**Background**
Builders of arc-welding cells need a compact six-axis industrial robot arm to bolt into their own cells, for welding, cutting and light handling. It stands on the cell's floor plate among fixtures, in spatter, dust and fume. The cell's control cabinet stands apart. We expect to make 400 arms a year. The maker has turning, milling, grinding, sheet-metal, welding, painting and assembly shops, and suppliers for castings, forgings, mouldings, extrusions, gears, heat treatment, electronics and standard drives.

**Goals**
- Carry 5 kg at the tool flange, with the load's centre up to 100 mm ahead of the flange and 80 mm off its axis.
- Reach 866 mm from the base axis to the wrist centre.
- Turn ±170° at the base.
- Axis speeds, from the base outwards: 200, 200, 260, 380, 380 and 510°/s.
- Repeat a position within ±0.1 mm.
- Hold its pose when power fails, and know its position at power-up without a homing move.

**Constraints**
- Mass: 65 kg at most.
- Width across the body: 370 mm at most, so that it stands between fixtures.
- The cabinet gives 200 V drive outputs for 1,440 W of motors in all, and 24 V. Its amplifiers cannot drive more.
- Floor plate: four M16 threads on a 200 mm square and two 8 mm dowels.
- Tool side: ISO 9409-1-31.5-4-M5.
- No lead may be exposed to spatter or catch on a fixture between the base and the tool flange.
- The three main axes need mechanical end stops that take an overrun at full speed with the load on.

# The design

**What the load asks of each axis**

I start with the links, because they set every torque. The shoulder axis sits 100 mm ahead of the base axis, the lower arm is 370 mm, and the forearm runs 390 mm on a line 70 mm above the elbow. Stretched out, that is 100 + 370 + √(390² + 70²) = 866 mm. The flange is 95 mm beyond the wrist centre.

My link masses are estimates: lower arm 14.3 kg, elbow 5.6, forearm 4.9, wrist 2.2. At full stretch, J2 (the shoulder) holds 9.81 × (14.3 × 0.13 + 5.6 × 0.40 + 4.9 × 0.62 + 2.2 × 0.79 + 5 × 0.97), about 135 N m. J3 (the elbow) holds 9.81 × (5.6 × 0.03 + 4.9 × 0.26 + 2.2 × 0.43 + 5 × 0.60), about 53 N m. J4 and J5 see 49 N × 0.21 m plus the wrist's own weight, 11 N m. J6 sees 49 × 0.08 = 4 N m.

The 1,440 W has to be shared out accordingly: 400 W at J1, 600 at J2, 200 at J3 and 80 at each wrist axis. At 3,000 rpm the 600 W motor gives 1.9 N m; through 121:1 at 75% that is 172 N m. The same sum gives J3 57 N m. J4 and J5 are rated 14 N m and J6 7. J1 carries no weight, only inertia, about 12 kg m². Its 281 N m peak reaches 200°/s in 3.5 × 12 / 281 = 0.15 s.

For reducers I compare planetary and strain-wave units. Three arc minutes of play at J1 move the wrist 0.76 mm at full reach, so planetary gears lose. Strain-wave units also come hollow and with a crossed-roller output bearing, which saves a separate main bearing.

**Keeping the body narrow and the middle open**

Leads must stay inside, so the joints need open centres. A motor on the J1 axis would block the way up. I stand it behind the axis in the turret and drive a hollow size 32 unit through a 25:60 spur pair. A fixed tube with a 25 mm bore carries the harness through. The pair's 0.12 mm of play at 45 mm radius is divided by 51, which leaves 0.045 mm at the wrist.

At the shoulder, a motor outside the cheek is easy to reach. The cheeks are 248 mm over their outer faces, though, and the harness needs 43 mm beyond one of them; 115 mm of motor on the other side makes 406 mm. So the J2 motor lies inside the lower arm's barrel, in line with its reducer. Width over the caps is 331 mm. Opposite the reducer, a steel trunnion in an 80 × 100 × 10 bearing supports the arm. The bearing is chosen for the 70 mm bore it leaves through the trunnion, since the weight it shares is only about 310 N.

A J3 motor on the elbow axis would stand over 60 mm proud of the arm's side cover. I put it across the lower arm, 150 mm above the shoulder axis, with a 5M belt to a size 25 unit. The elbow has the same trunnion and bearing on its free side.

J4 has a hollow size 17 unit with its motor beside it. For J6, a motor in the wrist would add 0.63 kg at the worst place for J3, which has 4 N m to spare, and its leads would cross J5. Both last motors therefore sit in the forearm. One belt drives J5's hollow reducer; the other drives a cross shaft through it, then a mitre pair and a size 14 unit. Bending J5 also turns the J6 input, and the controller has to take that out.

**Castings, and what passes the torque on**

The links are A356 sand castings, milled where they fit. Three-millimetre steel sheet weighs as much as 9 mm of aluminium, and most of my walls are 5 to 8 mm with seats and bosses cast in. At 400 a year I see no case for die-casting tools. Cores give the cable ways; the shapes need draft, machining stock and risers at the heavy seats.

Hubs, adapters and pulleys are turned from 6061; the trunnions, cross shaft and tool flange from C45; motor plates are laser-cut steel. J2's peak of 459 N m puts 459 / 0.048 / 8 = 1.2 kN on each M8 output screw. At class 8.8 that clamps with about 17 kN, and at a friction of 0.15 holds 2.5 kN. J3's 172 N m puts 0.37 kN on each M4, which holds 0.6 kN. At the foot, an M16 pulling 50 kN bears on its 30 mm washer with 107 MPa.

**Stopping a moving arm**

At full reach and speed J1 holds ½ × 12 × 3.5² = 73 J. A fixed post with a 40 mm buffer at 130 mm radius would cost 18° of travel each way. Instead a dog under the turret pushes a sliding pin, which moves 13 mm before its buffer meets the slot's end at 171°. I size the stop for the blow plus a motor that still pushes. A stroke of 16 mm would take 104 J, but the push adds 281 × 16 / 130 = 35 J to the 73, which makes 108. So the buffer has 17 mm, which takes 104 × (17 / 16)² = 117 J against 110, with 13.8 kN. The pin and dog are 42CrMo4 at 34 HRC; at that force the pin's peg bends with about 480 MPa, near half its yield.

Leaning back, J2 lands on two buffers, 25 mm across and 23 mm high. With 15 mm high ones the arm would have 5.8 mm before it met the hood, enough for 68 J, while the blow's 59 J and the motor's push of 459 × 5.4 / 124 = 20 J make 79. The higher ones give it 13.8 mm, and take 59 × (8.5 / 5.4)² × 15 / 23 = 95 J in 8.5 mm; over that stroke the blow, the push and the arm's further drop make about 94 J. Each buffer still carries 11 kN, which bends its bracket's root with 11,000 × 22 / (27 × 50² / 6) = 22 MPa, far under A356's yield, so it needs no more metal. The price is 4° of lean: J2 goes back to 86°. Leaning forward, it lands on one 18 mm bumper. J3 has a bumper at each end.

**Twist in the leads**

The robot cable takes 360° of twist a metre. J2's 125° forward needs at least 0.35 m of free lead, which a straight pass through the trunnion lacks. The ten leads make one turn under the shoulder cap, as a clock spring with 610 mm free: 125 / 0.61 = 205° a metre. Loops give J1 480 mm, J3 430 mm and J4 560 mm. J1 comes to 354° a metre and J4 to 339°, so those bundles stay loose, not laced.

Power and encoder leads enter by two sockets of different shell sizes at the rear, so they can't be swapped. Every motor has a 24 V brake and an absolute encoder. A battery under the rear lid keeps the turn counts and is changed with only that lid off.

**Building it and getting back in**

The stop pin goes into the base first. Then the turret, with the J1 reducer and gear already in it, is lowered on and screwed from below through the base's hatch; the J1 motor drops in from above. The lower arm is set between the cheeks, and the J2 motor, adapter and reducer enter from the side as one unit, which is also how they come out. The elbow follows. Forearm and wrist are built on the bench and bolted to J4. The harness is threaded plug by plug as the links go on, and most covers close last. Belts are tensioned by sliding motor plates in slots. The J1 gears and the mitre pair have grease inlets and outlets; the reducers are sealed for life.

**Check against the brief**

- Payload: to be tested at J3, met on torque by estimate at the other axes; J2 135 of 172 N m, J3 53 of 57, J4 and J5 11 of 14, J6 4 of 7. J3 has the least in hand, 7% on estimated masses, so the first arm must show that it holds the load at full stretch within its motor's rated current.
- Reach: met, 866 mm.
- Base travel: met, ±170°, with the stop at 171°.
- Speeds: to be tested. J3 needs 260 / 6 × 121 = 5,240 rpm, so the motors are ordered for 6,000.
- Repeatability: to be tested.
- Holding when power fails: to be tested. Every motor has a brake; J2's must hold 135 / 121 = 1.1 N m.
- Position at power-up: met, by a battery-backed encoder on every axis.
- Mass: met by estimate, 58 kg.
- Width: met, 331 mm.
- Motor power: met, 1,440 W.
- Floor plate and tool interface: met, with four M16 screws on a 200 mm square and two 8 mm dowel holes; four M5 threads on a 31.5 mm circle, a 40 mm spigot and a 5 mm pin hole.
- Spatter, dust and fume: to be tested. Covers close on gaskets or sealant, and bearings and reducers have seals, but the first arm must show that they keep dust out.
- Leads: met for the arm's own, all inside. The solid wrist has no way through for a torch's or gripper's leads. The buyer must be asked whether the rule covers those; if so, J5 and J6 both need a way through the middle, which the cross shaft and mitre pair now fill, and J1 to J4 need room for the added leads. J1 and J4 run close to the cable's limit, so the first harness needs a flex test.
- End stops: missed at J2 forward and at J3. Each of the J2 forward and J3 bumpers takes 19 J, and a full-speed overrun brings about 57 J at J2 and ½ × 2.5 × 4.54² = 26 J at J3; the controller's limits must act first, and a bumper is renewed after a hard blow. Before release, these stops need larger buffers, sized for the blow, the motor's push and the arm's further drop, and the parts that carry them must be reckoned again for the higher force, perhaps at the cost of some J2 and J3 travel. The model still has the smaller bumpers there. J2 backward is met by estimate, with the load on and the motor still pushing at its peak: it stops in 8.5 of 13.8 mm. J1 isn't shown: 117 J against 110 leaves 6%, and its 12 kg m² counts neither the turret nor the motor's rotor. That inertia must be worked out in full before release, and the buffer and its slot enlarged if the sum passes 117 J. Each stop is still to be tested.
- Volume: the processes suit 400 a year; not costed.

Three weak spots remain. J4 to J6 have software limits only. With the elbow folded and the wrist bent, the tool comes near the shoulder, and the controller must prevent that. The lower arm has heavy sections at its seat and fork, so I want its first casting X-rayed.

design.py (build123d, millimetres) builds the pieces and their assembly, and ends with product, the parts list, where each made piece names the folder of its shop programs. Its other words: bodies: what moves as one, the first standing still; joins: how the copies of a body hold; joints: a tree, each at 0 in the pose drawn; flexible: thin and springy; stops: copies that meet at the end of a range; couples: gears, screws, belts and cables; followers: pushed along until they touch; cables: drawn only; order: each copy with the way it comes from, and how far; show: about six seconds of the product at work; stands: false if it is held, hung or bolted down; mounted: what a wall, door or bench holds; hosted: borne by the machine named in part_of; pushed: stays until it is moved on; part_of: the larger machine; yearly: how many are made in a year; spec: the ratings, loads, sizes and flows of such a product; drives: what moves each axis; tools: tool points with their payload. Part 1 of 5:

FILE: design.py
"""Six-axis industrial robot arm: 5 kg payload, 866 mm reach, 58 kg."""
import math
from functools import cache
from typing import NamedTuple

from build123d import *


FRONT, BACK, FAR, NEAR, UP, DOWN = (1, 0, 0), (-1, 0, 0), (0, 1, 0), (0, -1, 0), (0, 0, 1), (0, 0, -1)

SHOULDER_X, SHOULDER_Z = 100, 342
ARM_LENGTH, ELBOW_OFFSET, FOREARM_LENGTH, FLANGE_REACH = 370, 70, 390, 95
LEAN_BACK, FOREARM_RISE, WRIST_DROP = 39, 45, 113
J1_LIMIT, J2_FORWARD, J2_BACK, J3_FOLDED, J3_OPEN, J4_LIMIT, J5_LIMIT, J6_LIMIT = 170, 125, 86, 20, 245, 190, 120, 360
OVERRUN = 2  # from a software limit to its bumper
ZERO_D, ZERO_DEPTH, ZERO_R, J4_ZERO_X = 4, 6, 71, 156  # with an axis at its zero, a gauge pin or key enters both links

# Workshop standards
STOCK = 3  # left on a casting where it is machined
DRAFT = math.tan(math.radians(1.2))
LEAD_IN = 0.5
EDGE_BREAK = 0.3  # of cut edges that a hand meets: milled on large pieces, tumbled on small ones, and not drawn
SLIDE, WIDE_SLIDE = 0.03, 0.1  # play of a spigot, and of one over 100 across
BEARING_GRIP, LIGHT_GRIP = 0.02, 0.008  # interference of a large bearing and of a small one, on journals ground to m5
LIGHT_PLAY = 0.012  # of a small bearing's sliding ring
GASKET, GASKET_GAP, DOWEL_PLAY = 1, 0.8, 0.1  # a gasket is squeezed by a fifth
PITCH = {3: 0.5, 4: 0.7, 5: 0.8, 6: 1, 8: 1.25, 16: 2}
CLEARANCE = {3: 3.4, 4: 4.5, 5: 5.5, 6: 6.6, 8: 9, 16: 17.5}
SLOT_W = {3: 3.6, 4: 4.8}  # ISO 273, coarse
HEAD = {3: (5.5, 2.5), 4: (7, 3), 5: (8.5, 4), 6: (10, 5), 8: (13, 6), 16: (24, 14)}  # ISO 4762: head, key
COUNTERBORE = {3: 6.5, 4: 8, 5: 10, 6: 11, 8: 15, 16: 33}

# Base
FOOT, FOOT_T, FOOT_CORNER, FOOT_PAD, FOOT_PAD_W, ANCHOR_SQUARE = 240, 18, 12, 6, 108, 200
PLINTH, PLINTH_H = 2, 12
FOOT_PIN_D, FOOT_PIN_X, FOOT_PIN_Y = 8, 75, 108  # two dowels in the floor plate locate the foot
DRUM_FOOT_R, DRUM_TOP_R, WELL_R, BASE_H = 120.5, 116, 109, 130
CELLAR_Z, DECK_UNDER_Z, DECK_Z = 16, 58, 70
HATCH_D, HATCH_PLATE_D, HATCH_Z, HATCH_T = 130, 160, 7, 2
BOX_X, BOX_HALF, BOX_WALL, BOX_ROOF_Z = -254, 72, 9, 118
PANEL_HALF, PANEL_Z, PANEL_T, PANEL_GASKET, PANEL_GAP = 69, (12, 128), 4, 2, 1.6
WINDOW_HALF, WINDOW_Z = 55, (24, 114)
SOCKET_Y, SOCKET_Z, SOCKET_BACK = 28, 46, 18
BOARD_W, BOARD_H, BOARD_T, BOARD_Z, BOARD_EDGE, STANDOFF = 104, 40, 1.6, 92, 4, 12
LID_X, LID_HALF, LID_H, LID_SCREW_X, LID_SCREW_Y = (-246, -124), 69, 28, (-238, -152), 61
BATTERY_X, BATTERY, ROOF_HOLE_X, ROOF_HOLE_Y = -213, (58, 48, 17), -197, 44
COUPLER_X, COUPLER_Y, COUPLER_D, COUPLER_L, COUPLER_NOSE = -158, 38, 10, (12, 10), (7, 8)  # the battery's socket and plug, under the lid
STOP_R, DOG_D, DOG_H, DOG_ANGLE = 130, 18, 16, 7.5
DOG_FOOT_X, DOG_FOOT, DOG_FOOT_R, DOG_PLAY = 124, (20, 54, 9), 7, 0.1  # both heads stand on one foot, sunk in the disc: 13.8 kN bear with 80 MPa and pull a screw with 4.2 kN
# A head of the dog pushes the stop pin along its slot, and at 171 degrees a buffer on the pin's web meets the slot's end. The 73 J of full speed and reach take 13.4 mm and 11 kN.
# A motor that still pushes makes it 110 J. The stop is sized for 13.8 kN, which is 17 mm and 117 J; the buffer is then 33 across, in a room of 37 x 36
STOP_PIN, STOP_TRAVEL, STOP_STROKE, STOP_PLAY = (16, 14), 13, 17, 0.3
BUFFER_D, BUFFER_L, BUFFER_X, BUFFER_ROOM = 25, 40, -3, 36
KEEL_X, KEEL_L, STOP_SLOT_R = (-35, -22), 58, 6.5
STOP_COVER_X, STOP_COVER_L, STOP_COVER_T, STOP_SCREW_X, STOP_SCREW_PITCH = (-54, 18), 132, 8, -43, 20
COVER_WALL = 4

# Turret
CASE_R, CASE_Z, CASE_RIM_Z, CASE_PILOT, CASE_WALL, CASE_FLOOR = 113, 110, 132, 186, 6, 16
DISC_R, DISC_Z, DISC_TOP_Z, TURRET_FLOOR_Z = 139, 148, 167, 164
CHEEK_IN, CHEEK_OUT, CHEEK_WALL, CHEEK_BACK = 96, 124, 5, -38
CHEEK = [(CHEEK_BACK, 156), (94, 156), (182, 308), (100, 378), (-20, 378, 7), (-20, 318, 3), (CHEEK_BACK, 318, 7)]
CHEEK_FACET = [(58, 124, 166), (99, 96, 166), (152, 124, 262)]
NEAR_RING_R, NEAR_RING_Y, FAR_RING_R, FAR_BORE_R, HUB_T = 87, 139, 99, 85, 12
CHEST = [(CHEEK_BACK + 2, 156), (70, 156), (70, 240, 14), (28, 248, 5), (28, 214), (CHEEK_BACK + 2, 214, 5)]
TOWER_X, TOWER_HALF, TOWER_Z, TOWER_MOUTH = (-119, 23), 60, 218, (-106, 12, -44, 44)
HOOD_FOOT, HOOD_H, HOOD_FLANGE, HOOD_TAPER = (-114, 17, -47, 47), 70, 5, 6
# The two buffers behind J2 take the 94 J of full speed, reach, weight and a motor that still pushes in 8.5 mm, with 11 kN each; the arm has 13.8 mm before it meets the hood
REST_X, REST_Y, REST_H, REST_GAP = -24, 74, 23, -7  # the gap is to a level arm, and the lean ends 4 degrees short of level
REST_BRACKET, REST_POST_X = (27, 50, 12), -18  # a bracket's width and its depth at root and tip; the cheek is solid behind it
SPARE_ANGLES, DISC_PIN_X, DISC_PIN_Y, PIN_HOLE_D = (-98, -35, 35, 98), 44, 127, 3  # the holes round the disc's rim
RING_VENT_Y, RING_VENT_ANGLE, BARREL_VENT_Y, BARREL_VENT_ANGLE = 111, 28, -14, 23
EYE_X, EYE_Y, EYE_Z, EYE_BOSS_R, EYE_BOSS_H = -18, 110, 380, 14, 66
CAP_R, CAP_FLAT_R, CAP_H, CAP_CIRCLE, CAP_SEAT, CAP_VENT_R, CAP_VENT_Z, CAP_VENT_FOOT = 87, 63, 27, 156, 5, 69, 15, 6
J1_MOTOR_Z, MODULE, PINION_TEETH, GEAR_TEETH, GEAR_W, BACKLASH = 158, 1.5, 25, 60, 12, 0.06
J1_CENTRES = MODULE * (PINION_TEETH + GEAR_TEETH) / 2
J1_TUBE_D, J1_TUBE_BORE, J1_TUBE_FLANGE, J1_SEAL = 32, 25, 60, (32, 45, 7)
TUBE_O_RING, DECK_O_RING = 35, 56  # they close the J1 grease room below
BIG_BEARING, SMALL_BEARING = (80, 100, 10), (8, 19, 6)  # 6816 and 698
END_FLOAT = 0.6  # the reducer's bearing locates a joint; the 6816 opposite slides in its H7 seat
TRUNNION_PILOT, TRUNNION_FLANGE, TRUNNION_CIRCLE, TRUNNION_BORE = 102, 122, 112, 70
TRUNNION_MOUTH_R = 3  # at both ends of the bore, where the harness slides
FLANGE_T, JOINT_WALL, JOINT_GAP = 4, 8, 2
OUTPUT_WALL, ELBOW_OUTPUT_WALL = 5, 9

# Lower arm
BARREL_R, BARREL_HALF, BARREL_WALL = 85, CHEEK_IN - JOINT_GAP, 7
ARM_HALF_DEPTH, ARM_HALF, ARM_WALL, ARM_DISC_R = 49, 87, 6, 82
FORK_HALF, CROTCH_Z, SCOOP_Z, SCOOP_DEPTH = 60, 215, 92, 14
ARM_COVER_Z, ARM_COVER_T, ARM_COVER_INSET, ARM_POCKET_Z, ARM_EDGE = 92, 2, 1.5, 103, 6
ARM_CAST_HALF, ARM_PAD_Z = ARM_HALF + STOCK + 0.5, ARM_COVER_Z - 1
ARM_SCREWS = [(s * x, z) for x, z in ((42, 99), (42, 219), (53, 317), (53, 423)) for s in (-1, 1)]
ARM_PIN_HOLES = [(-42, 276), (41, 433)]
# The lower bumper takes 19 J: the drive's peak torque, or the loaded arm at 100 degrees a second. It is renewed after a harder blow
BUMPER_D, BUMPER_H, BUMPER_Y, BUMPER_Z = 18, 15, -69, (86, 276)
LUG_Y = BUMPER_D / 2 - BUMPER_Y + 1
BACK_BUMPER_Z, RELIEF_Z, RELIEF_DEPTH, RELIEF_HALF = 290, 80, 8, 36  # the bumper behind J3; the trough that clears the hood
NEAR_RIB, NEAR_RIB_Y = [(-46, 62), (-27, 84, 8), (-27, 128, 8), (-46, 154)], -64  # they back the wall where the rear buffers strike
FAR_RIB = [(-46, 92), (-35, 92), (-35, 138, 3), (-46, 146)]
J2_SEAT_Y, ADAPTER_PILOT, ADAPTER_FLANGE, ADAPTER_T, J2_SEAL = 70, 112, 10, 24, (25, 40, 7)
ELBOW_HUB_PILOT, ELBOW_HUB_FLANGE, ELBOW_HUB_CIRCLE, J3_FACE_Y = 114, 136, 125, 56
J3_MOTOR_Z, J3_BELT_Y, J3_PLATE = 150, 69, (64, 88, 6)

# Elbow housing
ELBOW_R, ELBOW_HALF, ELBOW_WALL = 84, FORK_HALF - JOINT_GAP, 6
HEAD_X, HEAD_Y, HEAD_Z, HEAD_COVER_H = (-52, 97), (-40, 57), 114, 10
NECK_END = 161
NECK_ROUND_X = (140, 148, 156, NECK_END + STOCK)  # the neck ends as a true cylinder, which the heads of the forearm's screws pass 2 mm clear
NECK = [(-44, 36, 20, 100), (-20, 48, -10, 111), (10, 53, -30, 113), (40, 54, -40, 113), (62, 54, -36, 113), (80, 53, -16, 113), (100, 52, 6, 116), (120, 51, 16, 120), *((x, 51, 19, 121) for x in NECK_ROUND_X)]  # x, half width, bottom, top
CHIN = [(-66, -20), (-34, -121, 25), (58, -121, 22), (83, -106, 22), (92, -44, 22), (40, -10)]
CHIN_FLAT, CHIN_HALF, CHIN_BEVEL, DIMPLE_X, DIMPLE_Z, DIMPLE_D = 30, 50, 17, 66, -80, 12
PLUG_X, PLUG_Y, PLUG_D, PLUG_HOLE = 122, -55, 32, 25
J4_FACE_X, BULKHEAD, J4_MOTOR_X, J4_CENTRES, J4_MOTOR_ANGLE, LEDGE_Z = 98, 6, 64, 37.6, 40, 96
GUIDE_Y, GUIDE_Z, GUIDE_H = (-28, -6), 83, 8  # the J4 motor's bracket slides along this face of the ledge, which keeps the pulleys parallel
SLEEVE_D, SLEEVE_BORE, SLEEVE_CIRCLE, J4_TUBE_D, J4_TUBE_BORE, J4_TUBE_L, J4_TUBE_FLANGE = 82, 61, 72, 18, 15, 50, 37

# Forearm
END_PLATE_X, FOREARM_X, FOREARM_BOX_X = 162, 170, 312
FOREARM_HALF, FOREARM_NEAR, FOREARM_FAR, FOREARM_WALL = 51, -54, 48, 5
NOSE_R, NOSE_IN, NOSE_BOSS_R, NOSE_BOSS_Y, WAIST_X = 47, -41, 45, -33, (296, 334)
BELT_COVER_X, BELT_RIM, BELT_COVER_H = 178, 6, 25
BELT_SCREWS = [*((x, s * z) for x, z in ((190, 41), (243, 45), (328, 41)) for s in (-1, 1)), (437, 0)]
BULGE = [(197, -41, 22), (304, -41, 40), (338, -32, 40), (422, -32, 32), (422, 32, 32), (338, 32, 40), (304, 41, 40), (197, 41, 22)]
MOTOR_COVER_X, MOTOR_COVER_H = (190, 310), 12
J5_FACE_Y, J5_MOTOR_Y, J6_MOTOR_Y, J5_CENTRES, J6_CENTRES = -47, -37, -44, 108.5, 162
WRIST_PLATE, BRACKET_T, SLOT = (44, 76, 5), 4, 2

# Wrist
WRIST_R, WRIST_Y, WRIST_BORE, WRIST_NECK_R = 41, (-32, 42), 62, 30
COLLAR_R, COLLAR_X, J6_FACE_X = 39.5, (55, 68.5), 62
WRIST_CAP_D, WRIST_CAP_T, WRIST_CAP_CIRCLE = 80, 4, 71
RING_D, RING_BORE, RING_H = 77, 57, 17
TOOL_SPIGOT, TOOL_RECESS, TOOL_CIRCLE, TOOL_PIN, TOOL_RIM = 40, 20, 31.5, 5, 5  # ISO 9409-1-31.5-4-M5
MITRE_TEETH, MITRE_BACK, MITRE_FRONT, MITRE_SCREW_Z = 20, 20, 7, 15.5  # module 1
MITRE_BORE, SHIM, CIRCLIP = 8, (8, 10, 0.5), (16, 20, 1)  # shims are picked in steps of 0.05 to set the mesh, and pass the seal; DIN 472, 19 x 1
WRIST_SEAL, WRIST_SEAL_WAY = (10, 18, 4), 13  # on the cross shaft, against a shoulder: it keeps the mitre gears' grease out of the J5 hollow shaft and off the belts
WRIST_O_RING = 50  # under the J6 reducer's flange, which is the floor of the mitre gears' grease room when the tool points down

# Harness
LEAD_D, HEAVY_LEAD_D, TRUNK_BEND, LOOP_BEND, BRANCH_BEND, CLIP_WALL, CLIP_TAB = 4, 6, 25, 20, 13, 1, 5
BASE_TRUNK_D, TRUNK_D, ARM_TRUNK_D, WRIST_TRUNK_D = 20, 18, 13, 10  # bundles of twelve, ten, six and four leads
# The harness crosses J2 as a clock spring under the near shoulder cap: one turn from a clip on the trunnion, which rises over that clip and hooks into the bore
COIL_R, COIL_START, COIL_STEP, COIL_RISES, COIL_BEND, COIL_LAY = 58, 210, 60, (0, 0, 0, 0, 10, 20), 50, -17.5  # angles count from the front over the top; the leads' lay is in degrees a step
HOOK, HOOK_BEND = ((55, 175), (45, 100)), 30  # its corners' radius and angle
SPACER_H, GROMMET_HOLE, GROMMET_BORE = 12, 14, 9.6
EARTH_X, LUG_REACH, LUG_H, LUG_T = -228, 8, 8, 1
STUD_Y, STUD_Z, STUD_D, STUD_L, NUT = 3, 38, 4, 16, (7, 3.2)  # the connector plate's earth stud, on a spot that is masked from paint; ISO 4032
TOOTHED_WASHER = {3: (3.2, 6, 0.4), 4: (4.3, 8, 0.5)}  # DIN 6798 A, drawn flat


class Motor(NamedTuple):
    """A flange-mounted AC servo motor; lengths run back from its face."""
    square: float
    corners: float
    flange: float
    stator: float
    brake: float
    length: float
    pilot: float
    circle: float
    screw: int
    screws: int
    shaft: float
    shaft_length: float
    plug: tuple = (8, 12, 14)


class Reducer(NamedTuple):
    """A strain-wave unit with a crossed-roller output bearing; lengths run from its input face."""
    d: float
    flange: float
    circle: float
    screw: int
    screws: int
    output: float
    length: float
    output_circle: float
    output_screw: int
    output_screws: int
    boss: float
    boss_length: float
    shaft: float
    bore: float
    shaft_length: float
    hollow: bool = False


class Pulley(NamedTuple):
    """A round-toothed (HTD) pulley whose hub is the belt's flange. root and tip: the radii of a groove; screws: the angles of its set screws."""
    pitch: float
    teeth: int
    root: float
    tip: float
    depth: float
    bore: float
    hub: float
    width: float
    screw: int
    screws: tuple
    keyway: float = 0

    @property
    def r(self):
        return round(self.pitch * self.teeth / math.tau - {3: 0.38, 5: 0.57}[self.pitch], 2)

    @property
    def hub_r(self):
        return round(self.r + 2)

    def groove(self, off=0):
        """One side of the groove on +x, or a path that keeps off from it: the (centre, start, middle, end) of its root arc and of its tip arc."""
        def arc(centre, r, start, end):
            return (centre, *(centre + Vector(r, 0).rotate(Axis.Z, angle) for angle in (start, (start + end) / 2, end)))

        centre, flank = Vector(self.r - self.depth + self.root, 0), Vector(1, 0).rotate(Axis.Z, GROOVE_FLARE)
        beside = centre + flank.rotate(Axis.Z, 90) * (self.root + self.tip)
        crest = beside + flank * (math.sqrt(beside.dot(flank) ** 2 + (self.r - self.tip) ** 2 - beside.length ** 2) - beside.dot(flank))
        return arc(centre, self.root - off, 180, 90 + GROOVE_FLARE), arc(crest, self.tip + off, GROOVE_FLARE - 90, math.degrees(math.atan2(crest.Y, crest.X)))


class Socket(NamedTuple):
    """An MS3102 flange socket; pins: the (radius, count) of each ring."""
    flange: float
    holes: float
    d: float
    thread: float
    pins: tuple


KEY_W, KEY_TOP, KEYWAY_TOP, SHAFT_FLAT, KEY_START = 5, 9, 9.3, 3.5, 5  # DIN 6885 on 14 mm shafts, a flat on 8 mm ones
LOW_KEY_TOP, LOW_KEYWAY_TOP, SPOT_DEPTH = 13.6, 13.8, 1  # DIN 6885-3 on the hollow shafts, and the seat of a set screw's tip
GROOVE_FLARE = 7
MOTOR_400 = Motor(60, 60, 6, 72, 102, 124, 50, 70, 5, 4, 14, 30)
MOTOR_600 = Motor(80, 79, 8, 66, 94, 115, 70, 90, 6, 4, 14, 35)
MOTOR_200 = Motor(60, 60, 6, 48, 76, 98, 50, 70, 5, 4, 14, 30)
MOTOR_80 = Motor(40, 38, 5, 46, 70, 88, 30, 46, 4, 2, 8, 25, (7, 14, 10))  # its 7 x 10 plugs pass the J4 tube one by one, beside the leads that lie in it
HOLLOW_32 = Reducer(142, 16, 132, 5, 12, 115, 40, 100, 5, 12, 85, 7, 45, 36, 27, True)
SOLID_32 = Reducer(138, 16, 125, 6, 12, 113, 46, 96, 8, 8, 90, 5, 25, MOTOR_600.shaft, 19)
SHAFT_25 = Reducer(110, 12, 102, 4, 12, 90, 36, 77, 4, 12, 60, 6, 14, 0, 30)
HOLLOW_17 = Reducer(80, 8, 74, 3, 8, 64, 30, 54, 3, 8, 0, 0, 25, SMALL_BEARING[1] - LIGHT_GRIP, 13.5, True)
SHAFT_14 = Reducer(73, 7, 66, 3, 8, 55, 22, 47, 3, 8, 30, 22, 10, 0, 54)
ELBOW_PULLEY = Pulley(5, 24, 1.65, 0.5, 2.2, 14, 8, 10, 4, (0, 90), KEYWAY_TOP)  # HTD 5M
SMALL_PULLEY = Pulley(3, 25, 0.95, 0.3, 1.3, 8, 6, 7, 3, (0,))  # HTD 3M
HOLLOW_PULLEY = Pulley(3, 40, 0.95, 0.3, 1.3, 25, 6, 7, 3, (180,), LOW_KEYWAY_TOP)  # HTD 3M
POWER_SOCKET = Socket(50.8, 39.7, 41.3, 44.4, ((0, 1), (5, 6), (10, 12), (15, 18)))  # shell 28, insert 21
SIGNAL_SOCKET = Socket(38.1, 29.4, 28.6, 31.8, ((0, 1), (4.5, 5), (9, 11)))  # shell 20, insert 29
PINION_HUB, PINION_HUB_R, GEAR_WEB = 10, 15, 4


# ---------------------------------------------------------------- modelling tools

def at(x, y, z, way=UP, across=None):
    """A frame at a point, with its z along way and its x along across."""
    return Plane((x, y, z), x_dir=across or (FAR if way[0] else FRONT), z_dir=way).location


def ring(frame, circle, count, start=0):
    return [frame * Rot(0, 0, start + 360 * k / count) * Pos(circle / 2, 0, 0) for k in range(count)]


def side(y):
    """The sketch plane of a side view at y: x to the right, z up, looking from the near side."""
    return Plane.XZ.offset(-y)


def oblong(x0, x1, y0, y1, r=0):
    return [(x0, y0, r), (x1, y0, r), (x1, y1, r), (x0, y1, r)]


def turns(corners):
    """Each corner (x, y, radius) of an outline, with the directions in and out."""
    points = [Vector(c[:2]) for c in corners]
    for k, (p, c) in enumerate(zip(points, corners)):
        yield p, (p - points[k - 1]).normalized(), (points[(k + 1) % len(points)] - p).normalized(), sum(c[2:])


def inset(corners, by):
    """An anticlockwise outline moved inwards."""
    moved = []
    for p, a, b, r in turns(corners):
        q = p + Vector(-a.Y - b.Y, a.X + b.X) * (by / (1 + a.dot(b)))
        moved.append((q.X, q.Y, r and max(r - math.copysign(1, a.cross(b).Z) * by, 1)))
    return moved


def outline(plane, corners):
    """A sketch of straight lines with rounded corners."""
    arcs = []
    for p, a, b, r in turns(corners):
        half = math.radians(a.get_angle(b)) / 2
        arcs.append((p - a * r * math.tan(half), p + (b - a).normalized() * r * (1 / math.cos(half) - 1), p + b * r * math.tan(half)) if r else (p,))
    with BuildSketch(plane) as sketch:
        with BuildLine():
            for before, arc in zip(arcs[-1:] + arcs, arcs):
                if (arc[0] - before[-1]).length > 1e-5:
                    Line(before[-1], arc[0])
                if len(arc) > 1:
                    ThreePointArc(*arc)
        make_face()
    return sketch.sketch


def tapered(plane, corners, *levels):
    """Sections for a loft: the outline at each (height, inset)."""
    return [outline(plane.offset(height), inset(corners, by)) for height, by in levels]


def half_section(frame, profile):
    """The sketch (radius, height, corner radius) and the axis for a revolve about a frame's z."""
    plane = Plane(frame)
    return outline(Plane(plane.origin, x_dir=plane.x_dir, z_dir=-plane.y_dir), profile), Axis(plane.origin, plane.z_dir)


def post(frame, r, length, edge=0, draft=0):
    """The half section of a round boss that stands on a frame."""
    return half_section(frame, [(0, 0), (r, 0), (r - length * draft, length, edge), (0, length)])


def chamfered(profile, size=LEAD_IN):
    """An anticlockwise turned profile with its square outer corners chamfered; a corner with a radius keeps it."""
    points = []
    for p, a, b, r in turns(profile):
        points += [(p, r)] if r else [(p - a * size,), (p + b * size,)] if p.X and a.cross(b).Z > 0.99 else [(p,)]
    return [(round(p.X, 3), round(p.Y, 3), *r) for p, *r in points]


class Cut(NamedTuple):
    """A machined feature at each of spots, from top down to bottom along the spot's z.
    kind: drill, tap, ream, fit, bore (a fit with a lead-in), groove, seat (a plain round), pocket or face (size; d is twice the corner radius).
    cored: the diameter that is open before it is cut."""
    kind: str
    spots: list
    d: float
    top: float
    bottom: float
    size: tuple = ()
    cored: float = 0


class Bolts(NamedTuple):
    """Socket screws: each spot lies on the tapped face, with its z towards the head."""
    spots: list
    d: int
    length: int
    grip: float

    def seen_from(self, frame):
        return self._replace(spots=[frame.inverse() * spot for spot in self.spots])

    def tapped(self, through=0):
        return Cut("tap", self.spots, self.d, 0, -(through or self.length - self.grip) - 2.5 * PITCH[self.d])

    def passing(self, high=0):
        return Cut("drill", self.spots, CLEARANCE[self.d], high or self.grip, -LEAD_IN)

    def sunk(self, deep):
        return Cut("seat", self.spots, COUNTERBORE[self.d], self.grip + deep, self.grip)

    def seats(self):
        return [spot * Pos(0, 0, self.grip) for spot in self.spots]

    def on_washer(self, washer):
        return self._replace(grip=self.grip + washer[2])


class Dowel(NamedTuple):
    """An ISO 2338 pin that clocks a flange: it is pressed deep into the face at spot, and stands out along the spot's z."""
    spot: Location
    d: int
    length: int
    deep: int

    def seen_from(self, frame):
        return self._replace(spot=frame.inverse() * self.spot)

    def turned_over(self):
        return self._replace(spot=self.spot * FLIP)

    def reamed(self):
        return Cut("ream", [self.spot], self.d, 0, -self.deep)

    def passing(self, high):
        return Cut("drill", [self.spot], self.d + DOWEL_PLAY, high, -LEAD_IN)


def faced(frame, length, width):
    return Cut("face", [frame], 0, 2 * STOCK, 0, (length, width))


def o_ring_groove(face, bore):
    """The face groove for an O-ring of 2 mm cord."""
    return Cut("groove", [face], bore + 4.5, 0, -1.5, cored=bore - 0.5)


def zero_hole(spot, depth=ZERO_DEPTH):
    return Cut("ream", [spot], ZERO_D, 0, -depth)


def zero_notch(spot, length=8):
    """A notch along x, out through a rim."""
    return Cut("pocket", [spot], ZERO_D - 0.5, 0, -ZERO_DEPTH / 2, (length, ZERO_D))


def machine(cuts):
    """Takes holes, seats, pockets and faces out of the part that is being built."""
    for cut in cuts:
        r = cut.d / 2
        with BuildPart(mode=Mode.PRIVATE) as tool:
            if cut.size:
                x, y = cut.size[0] / 2, cut.size[1] / 2
                extrude(outline(Plane.XY.offset(cut.bottom), oblong(-x, x, -y, y, r)), cut.top - cut.bottom)
            elif cut.kind == "tap":
                core, floor = r - PITCH[cut.d] / 2, cut.bottom - 2 * PITCH[cut.d]
                revolve(*half_section(ORIGIN, [(0, floor), (core, floor), (core, cut.bottom), (r, cut.bottom), (r, cut.top), (0, cut.top)]))
            elif cut.kind == "bore":
                revolve(*half_section(ORIGIN, [(0, cut.bottom), (r, cut.bottom), (r, cut.top - LEAD_IN), (r + LEAD_IN, cut.top), (0, cut.top)]))
            else:
                revolve(*half_section(ORIGIN, oblong(cut.cored / 2 * (cut.kind == "groove"), r, cut.bottom, cut.top)))
        add([spot * tool.part for spot in cut.spots], mode=Mode.SUBTRACT)


# ---------------------------------------------------------------- frames of the links, and of the drives in them

ORIGIN, FLIP = Location(), Rot(180, 0, 0)
SHOULDER = Pos(SHOULDER_X, 0, SHOULDER_Z)
ARM = SHOULDER * Rot(0, -LEAN_BACK, 0)  # z along the lower arm, x to its front
ELBOW = ARM * Pos(0, 0, ARM_LENGTH) * Rot(0, LEAN_BACK - FOREARM_RISE, 0)  # x along the forearm
FORE = ELBOW * Pos(0, 0, ELBOW_OFFSET)
WRIST = FORE * Pos(FOREARM_LENGTH, 0, 0) * Rot(0, WRIST_DROP, 0)  # x towards the tool

PANEL = at(BOX_X - PANEL_GAP, 0, 0, BACK, NEAR)
BOARD = at(BOX_X - PANEL_GAP - PANEL_T + STANDOFF, 0, BOARD_Z, FRONT)
SOCKETS = [PANEL * Pos(x, SOCKET_Z, PANEL_T) for x in (SOCKET_Y, -SOCKET_Y)]
BOARD_HOLES = [(sx * (BOARD_W / 2 - BOARD_EDGE), sy * (BOARD_H / 2 - BOARD_EDGE)) for sx in (-1, 1) for sy in (-1, 1)]
ROOF_HOLES, EARTH = [Pos(ROOF_HOLE_X, s * ROOF_HOLE_Y, BASE_H) for s in (-1, 1)], at(EARTH_X, -ROOF_HOLE_Y, BASE_H, UP, BACK)
EARTH_STUD = at(BOX_X - PANEL_GAP - PANEL_T, STUD_Y, STUD_Z, FRONT, UP)
STUD_WASHERS = [EARTH_STUD * Pos(0, 0, PANEL_T + k * (TOOTHED_WASHER[4][2] + LUG_T + NUT[1])) * Rot(0, 0, 180 * k) for k in range(2)]
STUD_LUGS = [washer * Pos(0, 0, TOOTHED_WASHER[4][2]) for washer in STUD_WASHERS]
PACK = at(BATTERY_X, 0, BASE_H, UP, FAR)
BOARD_ENCODER_PLUGS = [(14 * k - 35, -12) for k in range(6)]
BOARD_CABINET_PLUG, BOARD_BATTERY_PLUG = (-15, 12), (36, 12)
STOP = Pos(-STOP_R, 0, BASE_H)
STOP_COVER = STOP * Pos(0, 0, -STOP_COVER_T)
STOP_SLOT_X, STOP_SLOT_L, STOP_SLOT_DEPTH = (KEEL_X[0], BUFFER_X + BUFFER_ROOM / 2), STOP_PIN[1] + 2 * (BUFFER_L + STOP_TRAVEL), STOP_COVER_T + BUFFER_ROOM
DOG = at(DOG_FOOT_X, 0, DISC_Z, DOWN)

J1_UNIT = at(0, 0, CASE_Z, DOWN)
J1_GEAR = Pos(0, 0, CASE_Z + HOLLOW_32.shaft_length + GEAR_WEB - GEAR_W)
J1_MOTOR = at(-J1_CENTRES, 0, J1_MOTOR_Z, DOWN)
J1_SHAFT = J1_MOTOR * Rot(0, 0, 180)
J1_PINION = J1_SHAFT * Pos(0, 0, MOTOR_400.shaft_length - GEAR_W - 2 - PINION_HUB)
J1_TUBE = Pos(0, 0, DECK_UNDER_Z)

J2_UNIT = at(0, J2_SEAT_Y + ADAPTER_FLANGE, 0, FAR)
J2_MOTOR = at(0, J2_SEAT_Y + ADAPTER_FLANGE - ADAPTER_T, 0, FAR, BACK)
J2_HUB = SHOULDER * at(0, CHEEK_OUT, 0, FAR)
J2_TRUNNION = SHOULDER * at(0, -CHEEK_IN - JOINT_WALL, 0, NEAR)
CAP_SEATS = [SHOULDER * at(0, -NEAR_RING_Y, 0, NEAR), J2_HUB * Pos(0, 0, HUB_T)]

J3_UNIT = at(0, J3_FACE_Y, ARM_LENGTH, NEAR)
J3_OUTPUT = at(0, J3_FACE_Y, 0, NEAR)
J3_HUB = at(0, FORK_HALF + JOINT_WALL, ARM_LENGTH, FAR)
J3_TRUNNION = at(0, -FORK_HALF - JOINT_WALL, ARM_LENGTH, NEAR)
J3_MOTOR = at(0, J3_FACE_Y, J3_MOTOR_Z, FAR, BACK)
J3_PULLEYS = [J3_MOTOR * Pos(0, 0, J3_BELT_Y - ELBOW_PULLEY.hub - J3_FACE_Y), J3_UNIT * Pos(0, 0, J3_FACE_Y - J3_BELT_Y - ELBOW_PULLEY.hub - ELBOW_PULLEY.width)]

PULLEY_L = SMALL_PULLEY.hub + SMALL_PULLEY.width
J4_UNIT = at(J4_FACE_X, 0, ELBOW_OFFSET, FRONT)
J4_MOTOR_Y, J4_MOTOR_Z = J4_CENTRES * math.cos(math.radians(J4_MOTOR_ANGLE)), ELBOW_OFFSET + J4_CENTRES * math.sin(math.radians(J4_MOTOR_ANGLE))
J4_MOTOR = at(J4_MOTOR_X, J4_MOTOR_Y, J4_MOTOR_Z, FRONT, NEAR)
J4_WHEEL = J4_UNIT * FLIP * Pos(0, 0, HOLLOW_17.shaft_length + JOINT_GAP - PULLEY_L)
J4_PULLEY = J4_MOTOR * Pos(0, 0, J4_FACE_X - HOLLOW_17.shaft_length - JOINT_GAP - SMALL_PULLEY.hub - J4_MOTOR_X)
SLEEVE = at(J4_FACE_X + HOLLOW_17.length, 0, 0, FRONT)
END_PLATE = at(END_PLATE_X, 0, 0, FRONT)

BELTS_MEET_Y = J5_FACE_Y - HOLLOW_17.shaft_length
J5_UNIT = at(FOREARM_LENGTH, J5_FACE_Y, 0, FAR)
J5_OUTPUT = at(0, J5_FACE_Y, 0, FAR)
J5_MOTOR = at(FOREARM_LENGTH - J5_CENTRES, J5_MOTOR_Y, 0, NEAR, DOWN)
J5_WHEEL = at(FOREARM_LENGTH, BELTS_MEET_Y, 0, FAR)
J5_PULLEY = J5_MOTOR * Pos(0, 0, J5_MOTOR_Y - BELTS_MEET_Y - PULLEY_L - SMALL_PULLEY.hub)
J6_MOTOR = at(FOREARM_LENGTH - J6_CENTRES, J6_MOTOR_Y, 0, NEAR, UP)
J6_PULLEY = J6_MOTOR * Pos(0, 0, J6_MOTOR_Y - BELTS_MEET_Y + SHIM[2] - SMALL_PULLEY.hub)
CROSS_SHAFT = at(0, 0, 0, FAR)
CROSS_END = BELTS_MEET_Y - SHIM[2] - PULLEY_L
J6_UNIT = at(J6_FACE_X, 0, 0, FRONT)
J6_HOUSING = J6_UNIT * Rot(0, 0, 180 / SHAFT_14.screws)
J6_SHAFT = J6_UNIT * Rot(0, 0, 180 / MITRE_TEETH)
J6_MITRE = J6_SHAFT * Pos(0, 0, -J6_FACE_X)
WRIST_CAP = at(0, WRIST_Y[1], 0, FAR)
WRIST_SEAL_SEAT = J5_OUTPUT * Pos(0, 0, HOLLOW_17.length + OUTPUT_WALL - WRIST_SEAL[2])
FLANGE_RING = J6_UNIT * Pos(0, 0, SHAFT_14.flange)
TOOL_FLANGE = J6_UNIT * Pos(0, 0, SHAFT_14.length)


def loop_of(d):
    """The middle of a P-clip's loop, seen from its foot; the leads run along x."""
    return Pos(0, d / 2 + CLIP_WALL + CLIP_TAB, d / 2 + CLIP_WALL)


BATTERY_CLIP = at(COUPLER_X - loop_of(COUPLER_D).position.Y, COUPLER_Y, BASE_H, UP, NEAR)
COUPLER = BATTERY_CLIP * loop_of(COUPLER_D) * at(COUPLER_L[0] / 2, 0, 0, FRONT)  # where plug and socket meet, with z towards the plug
BASE_CLIP = at(-25, -30, DECK_UNDER_Z - SPACER_H, DOWN)
TURRET_CLIP = at(-loop_of(TRUNK_D).position.Y, -29, 177, UP, NEAR)
COIL_CLIP = J2_TRUNNION * Rot(0, 0, COIL_START - 90) * Pos(0, COIL_R - loop_of(TRUNK_D).position.Y, FLANGE_T + SPACER_H)
BARREL_CLIP = at(loop_of(TRUNK_D).position.Y, -FORK_HALF, ARM_POCKET_Z + 11, NEAR, UP)
ARM_CLIP = at(loop_of(ARM_TRUNK_D).position.Y, -FORK_HALF - JOINT_WALL, 230, NEAR, UP)
ELBOW_CLIP = J3_OUTPUT * Rot(0, 0, -55) * Pos(25, -loop_of(ARM_TRUNK_D).position.Y, SHAFT_25.length + ELBOW_OUTPUT_WALL + SPACER_H)
FOREARM_CLIP = at(FOREARM_LENGTH - J6_CENTRES, J5_MOTOR_Y + JOINT_WALL + SPACER_H, -37.5, FAR, BACK)


# ---------------------------------------------------------------- screw patterns, each in its link's frame

def housing_bolts(unit, frame, length, more=0):
    return Bolts(ring(frame * Pos(0, 0, -more), unit.circle, unit.screws), unit.screw, length, unit.flange + more)


def output_bolts(unit, frame, length, grip):
    return Bolts(ring(frame * Pos(0, 0, unit.length), unit.output_circle, unit.output_screws, 180 / unit.output_screws), unit.output_screw, length, grip)


def motor_bolts(motor, frame, length):
    return Bolts([spot * FLIP for spot in ring(frame, motor.circle, motor.screws, 45)], motor.screw, length, motor.flange)


def dowel_among(bolts, k, *sizes):
    """A dowel on a bolt circle, half a pitch on from screw k."""
    spot, count = bolts.spots[k], len(bolts.spots)
    r = (spot.position - bolts.spots[k - count // 2].position).length / 2
    return Dowel(spot * Pos(-r, 0, 0) * Rot(0, 0, 180 / count) * Pos(r, 0, 0), *sizes)


def grid(frame, length, width):
    return [frame * Pos(sx * length / 2, sy * width / 2, 0) for sx in (-1, 1) for sy in (-1, 1)]


def socket_bolts(socket, frame=ORIGIN):
    return Bolts(grid(frame, socket.holes, socket.holes), 3, 8, GASKET_GAP + 2)


def spacer_thread(clip, through=0):
    return Bolts([clip * Pos(0, 0, -SPACER_H)], 4, 6, 0).tapped(through)


ANCHOR_WASHER = (17, 30, 4)  # EN 14399-6, hardened; at 150 N m a bolt pulls 50 kN, which is 107 MPa on the foot
J3_PLATE_SCREWS = [(s * x, y) for x, y in ((20, -38), (9, 38)) for s in (-1, 1)]  # the upper two lie between the belt's strands, where a driver passes
WRIST_PLATE_SCREWS = (68, 30)
ANCHOR_BOLTS = Bolts(grid(ORIGIN, ANCHOR_SQUARE, ANCHOR_SQUARE), 16, 20, FOOT_T - 1.5)  # they are M16 x 45: their ends in the floor plate are left off
HATCH_BOLTS = Bolts(ring(at(0, 0, HATCH_Z, DOWN), (HATCH_D + HATCH_PLATE_D) / 2, 6), 4, 10, HATCH_T)
PANEL_BOLTS = Bolts([at(BOX_X, s * (PANEL_HALF - 6), z, BACK) for s in (-1, 1) for z in (PANEL_Z[0] + 6, PANEL_Z[1] - 5)], 4, 14, PANEL_GAP + PANEL_T)
POWER_BOLTS, SIGNAL_BOLTS = map(socket_bolts, (POWER_SOCKET, SIGNAL_SOCKET), SOCKETS)
BOARD_BOLTS = Bolts([BOARD * Pos(x, y, 0) for x, y in BOARD_HOLES], 3, 8, BOARD_T)
BATTERY_BOLTS = Bolts(ring(PACK, BATTERY[0] + 10, 2), 4, 10, 3)
EARTH_BOLTS = Bolts([EARTH], 4, 8, LUG_T)
LID_BOLTS = Bolts([Pos(x, s * LID_SCREW_Y, BASE_H) for x in LID_SCREW_X for s in (-1, 1)], 4, 35, LID_H)
LID_REAR_BOLTS, LID_FRONT_BOLTS = (LID_BOLTS._replace(spots=LID_BOLTS.spots[k:k + 2]) for k in (0, 2))
STOP_COVER_BOLTS = Bolts([STOP_COVER * Pos(STOP_SCREW_X, k * STOP_SCREW_PITCH, 0) for k in (-1, 0, 1)], 8, 25, STOP_COVER_T)
J1_OUTPUT_BOLTS = output_bolts(HOLLOW_32, J1_UNIT, 20, DECK_Z - DECK_UNDER_Z)
J1_TUBE_BOLTS = Bolts(ring(J1_TUBE * FLIP, J1_TUBE_FLANGE - 12, 3), 4, 10, FLANGE_T)
J1_HOUSING_BOLTS = housing_bolts(HOLLOW_32, J1_UNIT, 25)
J1_GEAR_BOLTS = Bolts(ring(Pos(0, 0, CASE_Z + HOLLOW_32.shaft_length), (HOLLOW_32.shaft + HOLLOW_32.bore) / 2, 6), 3, 10, GEAR_WEB)
CASE_BOLTS = Bolts(ring(at(0, 0, DISC_Z, DOWN), CASE_PILOT + 16, 12, 15), 6, 25, DISC_Z - CASE_RIM_Z)
DOG_BOLTS = Bolts([Rot(0, 0, s * DOG_ANGLE) * at(STOP_R, 0, DISC_Z, DOWN) for s in (-1, 1)], 6, 25, DOG_H - 9)
BUFFER_STUDS = Bolts([at(BUFFER_X, way[1] * STOP_PIN[1] / 2, BUFFER_ROOM / 2 - STOP_SLOT_DEPTH, way) for way in (NEAR, FAR)], 6, 6, 0)
BUFFER_THREAD = BUFFER_STUDS._replace(spots=BUFFER_STUDS.spots[:1]).tapped(STOP_PIN[1])
CASE_PLUGS = Bolts([Rot(0, 0, a) * at(CASE_R - 1, 0, (CASE_RIM_Z + DISC_Z) / 2, FRONT) for a in (180, 90)], 6, 6, 0)  # the grease inlet at the pinion, and the outlet
RING_PLUG = Bolts([SHOULDER * Pos(0, CHEEK_IN + 9, FAR_RING_R - 3)], 6, 6, 0)
RING_VENT = Bolts([SHOULDER * Rot(0, RING_VENT_ANGLE, 0) * Pos(0, RING_VENT_Y, FAR_RING_R + 0.3)], 6, 5, 0)
BARREL_VENT = RING_VENT._replace(spots=[Rot(0, BARREL_VENT_ANGLE, 0) * at(BARREL_R + 0.1, BARREL_VENT_Y, 0, FRONT)])
J1_MOTOR_BOLTS = motor_bolts(MOTOR_400, J1_MOTOR, 12)
HOOD_BOLTS = Bolts([Pos(x, s * (TOWER_HALF - 7), TOWER_Z) for x in (-92, 8) for s in (-1, 1)], 4, 12, HOOD_FLANGE)
BLANKING_BOLTS = Bolts([*(at(-108, 1 - TOWER_HALF, z, NEAR) for z in (182, 208)), *(at(69, y, z, FRONT) for y, z in ((-12, 194), (2, 184), (50, 184)))], 5, 8, 0)
J2_HUB_BOLTS = Bolts(ring(J2_HUB, 2 * FAR_RING_R - 14, 12, 15), 5, 16, HUB_T - 6)
J2_OUTPUT_BOLTS = output_bolts(SOLID_32, SHOULDER * J2_UNIT, 25, HUB_T - JOINT_GAP)
J2_TRUNNION_BOLTS = Bolts(ring(J2_TRUNNION, TRUNNION_CIRCLE, 6), 4, 12, FLANGE_T)
NEAR_CAP_BOLTS, FAR_CAP_BOLTS = (Bolts(ring(seat, CAP_CIRCLE, 4, 45), 5, 14, GASKET_GAP + CAP_SEAT) for seat in CAP_SEATS)
VENT_BOLTS = Bolts([seat * Pos(CAP_VENT_R, 0, GASKET_GAP + CAP_VENT_Z) for seat in CAP_SEATS], 5, 8, 0)

J2_HOUSING_BOLTS = housing_bolts(SOLID_32, J2_UNIT, 35, ADAPTER_FLANGE)
J2_UNIT_BOLTS = Bolts(ring(J2_UNIT, SOLID_32.circle, 2, 105), 4, 25, SOLID_32.flange)  # they make one unit of reducer, adapter and motor
J2_MOTOR_BOLTS = motor_bolts(MOTOR_600, J2_MOTOR, 16)
J3_HOUSING_BOLTS = housing_bolts(SHAFT_25, J3_UNIT, 20)
J3_HUB_BOLTS = Bolts(ring(J3_HUB, ELBOW_HUB_CIRCLE, 12, 120)[:-1], 4, 10, FLANGE_T)
J3_TRUNNION_BOLTS = Bolts(ring(J3_TRUNNION, TRUNNION_CIRCLE, 6), 4, 10, FLANGE_T)
J3_MOTOR_BOLTS = motor_bolts(MOTOR_200, J3_MOTOR, 12)
J3_PLATE_BOLTS = Bolts([J3_MOTOR * Pos(x, y, 0) for x, y in J3_PLATE_SCREWS], 4, 14, J3_PLATE[2])
NEAR_COVER_BOLTS, FAR_COVER_BOLTS = (Bolts([at(x, way[1] * ARM_HALF, z, way) for x, z in ARM_SCREWS], 4, 10, GASKET_GAP + ARM_COVER_T) for way in (NEAR, FAR))
BUMPER_STUDS = Bolts([*(at(ARM_HALF_DEPTH, BUMPER_Y, z, FRONT) for z in BUMPER_Z), at(-ARM_HALF_DEPTH, -BUMPER_Y, BACK_BUMPER_Z, BACK)], 6, 9, 0)
REST_Z = SHOULDER_Z - ARM_HALF_DEPTH - REST_GAP - REST_H
REST_STUDS = BUFFER_STUDS._replace(spots=[Pos(REST_X, s * REST_Y, REST_Z) for s in (-1, 1)])
EYE_STUDS = Bolts([Pos(EYE_X, s * EYE_Y, EYE_Z) for s in (-1, 1)], 8, 13, 0)

J3_OUTPUT_BOLTS = output_bolts(SHAFT_25, J3_OUTPUT, 16, ELBOW_OUTPUT_WALL)
J4_HOUSING_BOLTS = housing_bolts(HOLLOW_17, J4_UNIT, 14)

J4_MOTOR_BOLTS = motor_bolts(MOTOR_80, J4_MOTOR, 10)
BRACKET_BOLTS = Bolts([Pos(x, -22, LEDGE_Z) for x in (38, 49)], 4, 10, BRACKET_T)
HEAD_BOLTS = Bolts([Pos(x, y, HEAD_Z) for x in (HEAD_X[0] + 9, HEAD_X[1] - 9) for y in (HEAD_Y[0] + 9, HEAD_Y[1] - 9)], 4, 10, 4)
DRAIN_PLUG = Bolts([at(134, 12, ELBOW_OFFSET - 49, DOWN)], 6, 6, 0)  # lets out what weeps past the J4 reducer's seal

J4_OUTPUT_BOLTS = output_bolts(HOLLOW_17, at(J4_FACE_X, 0, 0, FRONT), 10, OUTPUT_WALL)
J4_TUBE_BOLTS = Bolts(ring(SLEEVE * Pos(0, 0, OUTPUT_WALL), J4_TUBE_FLANGE - 9, 3), 3, 8, FLANGE_T)
SLEEVE_BOLTS = Bolts(ring(END_PLATE, SLEEVE_CIRCLE, 6, 30), 4, 12, 3.5)
END_BOLTS = Bolts(grid(at(FOREARM_X, 0, 0, BACK), 80, 82), 5, 16, FOREARM_X - END_PLATE_X)
J5_HOUSING_BOLTS = housing_bolts(HOLLOW_17, J5_UNIT * Pos(0, 0, HOLLOW_17.flange) * FLIP, 14)
J5_MOTOR_BOLTS, J6_MOTOR_BOLTS = (motor_bolts(MOTOR_80, frame, 10) for frame in (J5_MOTOR, J6_MOTOR))
J5_PLATE_BOLTS, J6_PLATE_BOLTS = (Bolts(grid(frame, *WRIST_PLATE_SCREWS), 3, 12, WRIST_PLATE[2]) for frame in (J5_MOTOR, J6_MOTOR))
BELT_COVER = at(0, FOREARM_NEAR, 0, NEAR)
BELT_COVER_BOLTS = Bolts([BELT_COVER * Pos(x, z, 0) for x, z in BELT_SCREWS], 4, 12, BELT_RIM)
NOSE_PLUG = Bolts([at(349, (FOREARM_NEAR + NOSE_IN) / 2, -NOSE_R + 0.1, DOWN)], 4, 5, 0)
MOTOR_COVER = at(sum(MOTOR_COVER_X) / 2, FOREARM_FAR, 0, FAR)
MOTOR_COVER_BOLTS = Bolts(grid(MOTOR_COVER, 106, 84), 4, 12, 5)

J5_OUTPUT_BOLTS = output_bolts(HOLLOW_17, J5_OUTPUT, 10, OUTPUT_WALL)
WRIST_CAP_BOLTS = Bolts(ring(WRIST_CAP, WRIST_CAP_CIRCLE, 4, 45), 3, 10, WRIST_CAP_T)
J6_HOUSING_BOLTS = Bolts(ring(J6_HOUSING, SHAFT_14.circle, SHAFT_14.screws), 3, 25, 19.5)
COLLAR_BOLTS = Bolts([Rot(angle, 0, 0) * Pos(J6_FACE_X - 3, 0, COLLAR_R) for angle in (57, 123)], 4, 5, 0)
MITRE_INLET = Bolts([WRIST_CAP * Pos(-21, 0, WRIST_CAP_T)], 6, 6, 0)  # grease goes in here, passes the mitre gears and leaves by the screw in the neck
MITRE_OUTLET = Bolts([Rot(-30, 0, 0) * Pos(WRIST_R - 1, 0, WRIST_NECK_R + 1.9)], 4, 8, 0)
J6_OUTPUT_BOLTS = output_bolts(SHAFT_14, J6_UNIT, 8, TOOL_RIM - 3)
BATTERY_CLIP_BOLTS, BASE_CLIP_BOLTS, TURRET_CLIP_BOLTS, COIL_CLIP_BOLTS, ARM_CLIP_BOLTS, ELBOW_CLIP_BOLTS, FOREARM_CLIP_BOLTS = (
    Bolts(spots, 4, 8, CLIP_WALL) for spots in ([BATTERY_CLIP], [BASE_CLIP], [TURRET_CLIP], [COIL_CLIP], [BARREL_CLIP, ARM_CLIP], [ELBOW_CLIP], [FOREARM_CLIP]))

CASE_DOWEL = dowel_among(CASE_BOLTS, 0, 5, 12, 7)
SHOULDER_DOWEL = dowel_among(J2_HUB_BOLTS, 3, 5, 12, 7)
ADAPTER_DOWEL = dowel_among(J2_HOUSING_BOLTS, 0, 5, 12, 7)
SLEEVE_DOWEL = dowel_among(SLEEVE_BOLTS, 0, 4, 20, 7)
ELBOW_DOWEL = Dowel(J3_HUB * Rot(0, 0, -75) * Pos(ELBOW_HUB_CIRCLE / 2, 0, 0), 4, 10, 5)
TOOL_DOWEL = dowel_among(J6_OUTPUT_BOLTS, 3, 3, 8, 4).turned_over()  # pressed into the loose tool flange and a slip fit in the reducer, whose rollers so bear no press force


# ---------------------------------------------------------------- castings: the skin as cast, less the core, less the machining

@cache
def base_skin():
    half, pad, high = FOOT / 2, FOOT_PAD_W / 2, BASE_H + 2 * STOCK
    edge = [(half, FOOT_CORNER - half, 6), (half, -pad - 4, 0), (half + FOOT_PAD, -pad, 0), (half + FOOT_PAD, pad, 0), (half, pad + 4, 0), (half, half - FOOT_CORNER, 6)]
    foot = [(x * c - y * s, x * s + y * c, r) for c, s in ((1, 0), (0, 1), (-1, 0), (0, -1)) for x, y, r in edge]
    pad_r = HOLLOW_32.output / 2 + 8
    with BuildPart() as skin:
        revolve(*half_section(ORIGIN, [(0, -STOCK), (DRUM_FOOT_R, -STOCK), (DRUM_TOP_R, BASE_H + STOCK), (0, BASE_H + STOCK)]))
        loft(tapered(Plane.XY.offset(-STOCK), oblong(BOX_X - 5, 0, -BOX_HALF, BOX_HALF), (0, 0), (high, high * DRAFT)), ruled=True)
        fillet([edge for edge in skin.edges(Select.NEW) if edge.bounding_box().size.Z > BASE_H], 12)
        loft(tapered(Plane.XY, foot, (-STOCK, 0), (FOOT_T, 0.5)), ruled=True)
        fillet(skin.edges(Select.NEW).group_by(Axis.Z)[-1], 4)
        loft(tapered(Plane.XY, oblong(BOX_X - STOCK, -half + 5, -BOX_HALF - PLINTH, BOX_HALF + PLINTH), (-STOCK, 0), (PLINTH_H, 0.5)), ruled=True)
        # the well for the J1 reducer
        well = [(0, DECK_Z + 5), (pad_r, DECK_Z + 5), (pad_r + 3, DECK_Z - 4, 3), (WELL_R - 3, DECK_Z - 4, 5), (WELL_R, high), (0, high)]
        revolve(*half_section(ORIGIN, well), mode=Mode.SUBTRACT)
        # the stop's slot as it is cast
        slot = oblong(*STOP_SLOT_X, -STOP_SLOT_L / 2, STOP_SLOT_L / 2, STOP_SLOT_R + 2)
        loft(tapered(Plane(STOP), slot, (2 - STOP_SLOT_DEPTH, STOCK + 0.5), (2 * STOCK, 2)), ruled=True, mode=Mode.SUBTRACT)
    return skin.part


@cache
def base_core():
    inner, ceiling, under_slot = BOX_HALF - BOX_WALL - 1, DECK_UNDER_Z - 2, BASE_H - STOP_SLOT_DEPTH - BOX_WALL
    with BuildPart() as core:
        extrude(outline(Plane.YZ.offset(BOX_X + 14), oblong(-inner, inner, BOX_WALL, BOX_ROOF_Z, 8)), -BOX_X - WELL_R)
        extrude(outline(Plane.YZ.offset(BOX_X - 8), oblong(-WINDOW_HALF, WINDOW_HALF, *WINDOW_Z, 5)), 24)
        revolve(*post(ORIGIN, DRUM_TOP_R, BASE_H), mode=Mode.SUBTRACT)
        extrude(outline(side(0), [(STOP_COVER_X[0] - STOP_R - 2, BASE_H), (STOP_COVER_X[0] - STOP_R - 2, under_slot, 24), (0, under_slot), (0, BASE_H)]), BOX_HALF, both=True, mode=Mode.SUBTRACT)
        cellar = [(0, -2 * STOCK), (HATCH_D / 2, -2 * STOCK), (HATCH_D / 2, CELLAR_Z, 2), (WELL_R, CELLAR_Z, 6), (WELL_R, ceiling, 6), (0, ceiling)]
        revolve(*half_section(ORIGIN, cellar))
        extrude(outline(Plane.YZ.offset(-STOP_R), oblong(-45, 45, CELLAR_Z, ceiling, 6)), 50)
    return core.part


def stop_pocket(x, length, top, bottom):
    return Cut("pocket", [STOP * Pos(sum(x) / 2, 0, 0)], 2 * STOP_SLOT_R, top, bottom, (x[1] - x[0] + STOP_PLAY, length))


BASE_CUTS = [
    faced(at(-66, 0, 0, DOWN), 392, 266), faced(Pos(-70, 0, BASE_H), 380, 240), faced(at(BOX_X, 0, BASE_H / 2, BACK), 150, 140),
    Cut("seat", [at(0, 0, HATCH_Z, DOWN)], HATCH_PLATE_D + 2, HATCH_Z, 0, cored=HATCH_D),
    Cut("seat", [at(0, 0, DECK_UNDER_Z, DOWN)], HOLLOW_32.output, STOCK, 0),
    Cut("seat", [Pos(0, 0, DECK_Z + 3)], HOLLOW_32.d, STOCK, 0),
    Cut("bore", [Pos(0, 0, DECK_Z)], HOLLOW_32.output, 3, 0),
    Cut("bore", [at(0, 0, DECK_UNDER_Z, DOWN)], J1_TUBE_D, 0, DECK_UNDER_Z - DECK_Z - 1),
    o_ring_groove(J1_TUBE * FLIP, TUBE_O_RING), o_ring_groove(Pos(0, 0, DECK_Z), DECK_O_RING),
    stop_pocket(STOP_COVER_X, STOP_COVER_L + STOP_PLAY, 0, -STOP_COVER_T), stop_pocket(STOP_SLOT_X, STOP_SLOT_L, -STOP_COVER_T, -STOP_SLOT_DEPTH), STOP_COVER_BOLTS.tapped(),
    zero_notch(Pos(DRUM_TOP_R - 1, 0, BASE_H)), Cut("ream", [at(s * FOOT_PIN_X, -s * FOOT_PIN_Y, 0, DOWN) for s in (-1, 1)], FOOT_PIN_D, 0, -10),
    Cut("drill", ROOF_HOLES, GROMMET_HOLE, 0, BOX_ROOF_Z - BASE_H - 1), EARTH_BOLTS.tapped(),
    ANCHOR_BOLTS.sunk(2), ANCHOR_BOLTS.passing(), J1_OUTPUT_BOLTS.passing(), J1_TUBE_BOLTS.tapped(),
    spacer_thread(BASE_CLIP), HATCH_BOLTS.tapped(CELLAR_Z - HATCH_Z),
    PANEL_BOLTS.tapped(), LID_REAR_BOLTS.tapped(), BATTERY_BOLTS.tapped()]


def make_base():
    with BuildPart() as base:
        add(base_skin())
        add(base_core(), mode=Mode.SUBTRACT)
        machine(BASE_CUTS)
    return base.part


LID = Pos(0, 0, BASE_H)


def dome(plan, low, high, taper, edge):
    """A drafted block with a rounded top edge: the outside of a cover, or the room in it."""
    with BuildPart() as block:
        loft(tapered(Plane.XY, plan, (low, 0), (high, taper)), ruled=True)
        fillet(block.edges().group_by(Axis.Z)[-1], edge)
    return block.part


def corner_bosses(bolts, high, r=6):
    """Adds a drafted boss under each screw of the cover that is being built."""
    for spot in bolts.spots:
        revolve(*post(spot * Pos(0, 0, high) * FLIP, r, high + STOCK, draft=DRAFT))


@cache
def lid_skin():
    back, wing = LID_X
    plan = [(back, -LID_HALF, 6), (wing, -LID_HALF, 3), (wing - 37, 0, 125), (wing, LID_HALF, 3), (back, LID_HALF, 6)]
    room = [(back + 5, 5 - LID_HALF, 4), (wing - 8, 5 - LID_HALF, 4), (wing - 43, 0, 115), (wing - 8, LID_HALF - 5, 4), (back + 5, LID_HALF - 5, 4)]
    with BuildPart() as skin:
        add(dome(plan, -STOCK, LID_H, 0.7, 2))
        add(dome(room, -STOCK, LID_H - COVER_WALL, 1, 2.5), mode=Mode.SUBTRACT)
        corner_bosses(LID_BOLTS.seen_from(LID), LID_H - 2, 7)
    return skin.part


LID_CUTS = [faced(at(sum(LID_X) / 2, 0, 0, DOWN), 130, 145), LID_BOLTS.seen_from(LID).passing()]


def make_battery_lid():
    with BuildPart() as lid:
        add(lid_skin())
        machine(LID_CUTS)
    return lid.part


def cheek_facet(sign, inward=0):
    """The plane that bevels a cheek's front edge down to the rim of the disc."""
    a, b, c = (Vector(x, sign * y, z) for x, y, z in CHEEK_FACET)
    return Plane(a, z_dir=(c - a).cross(b - a) * sign).offset(-inward)
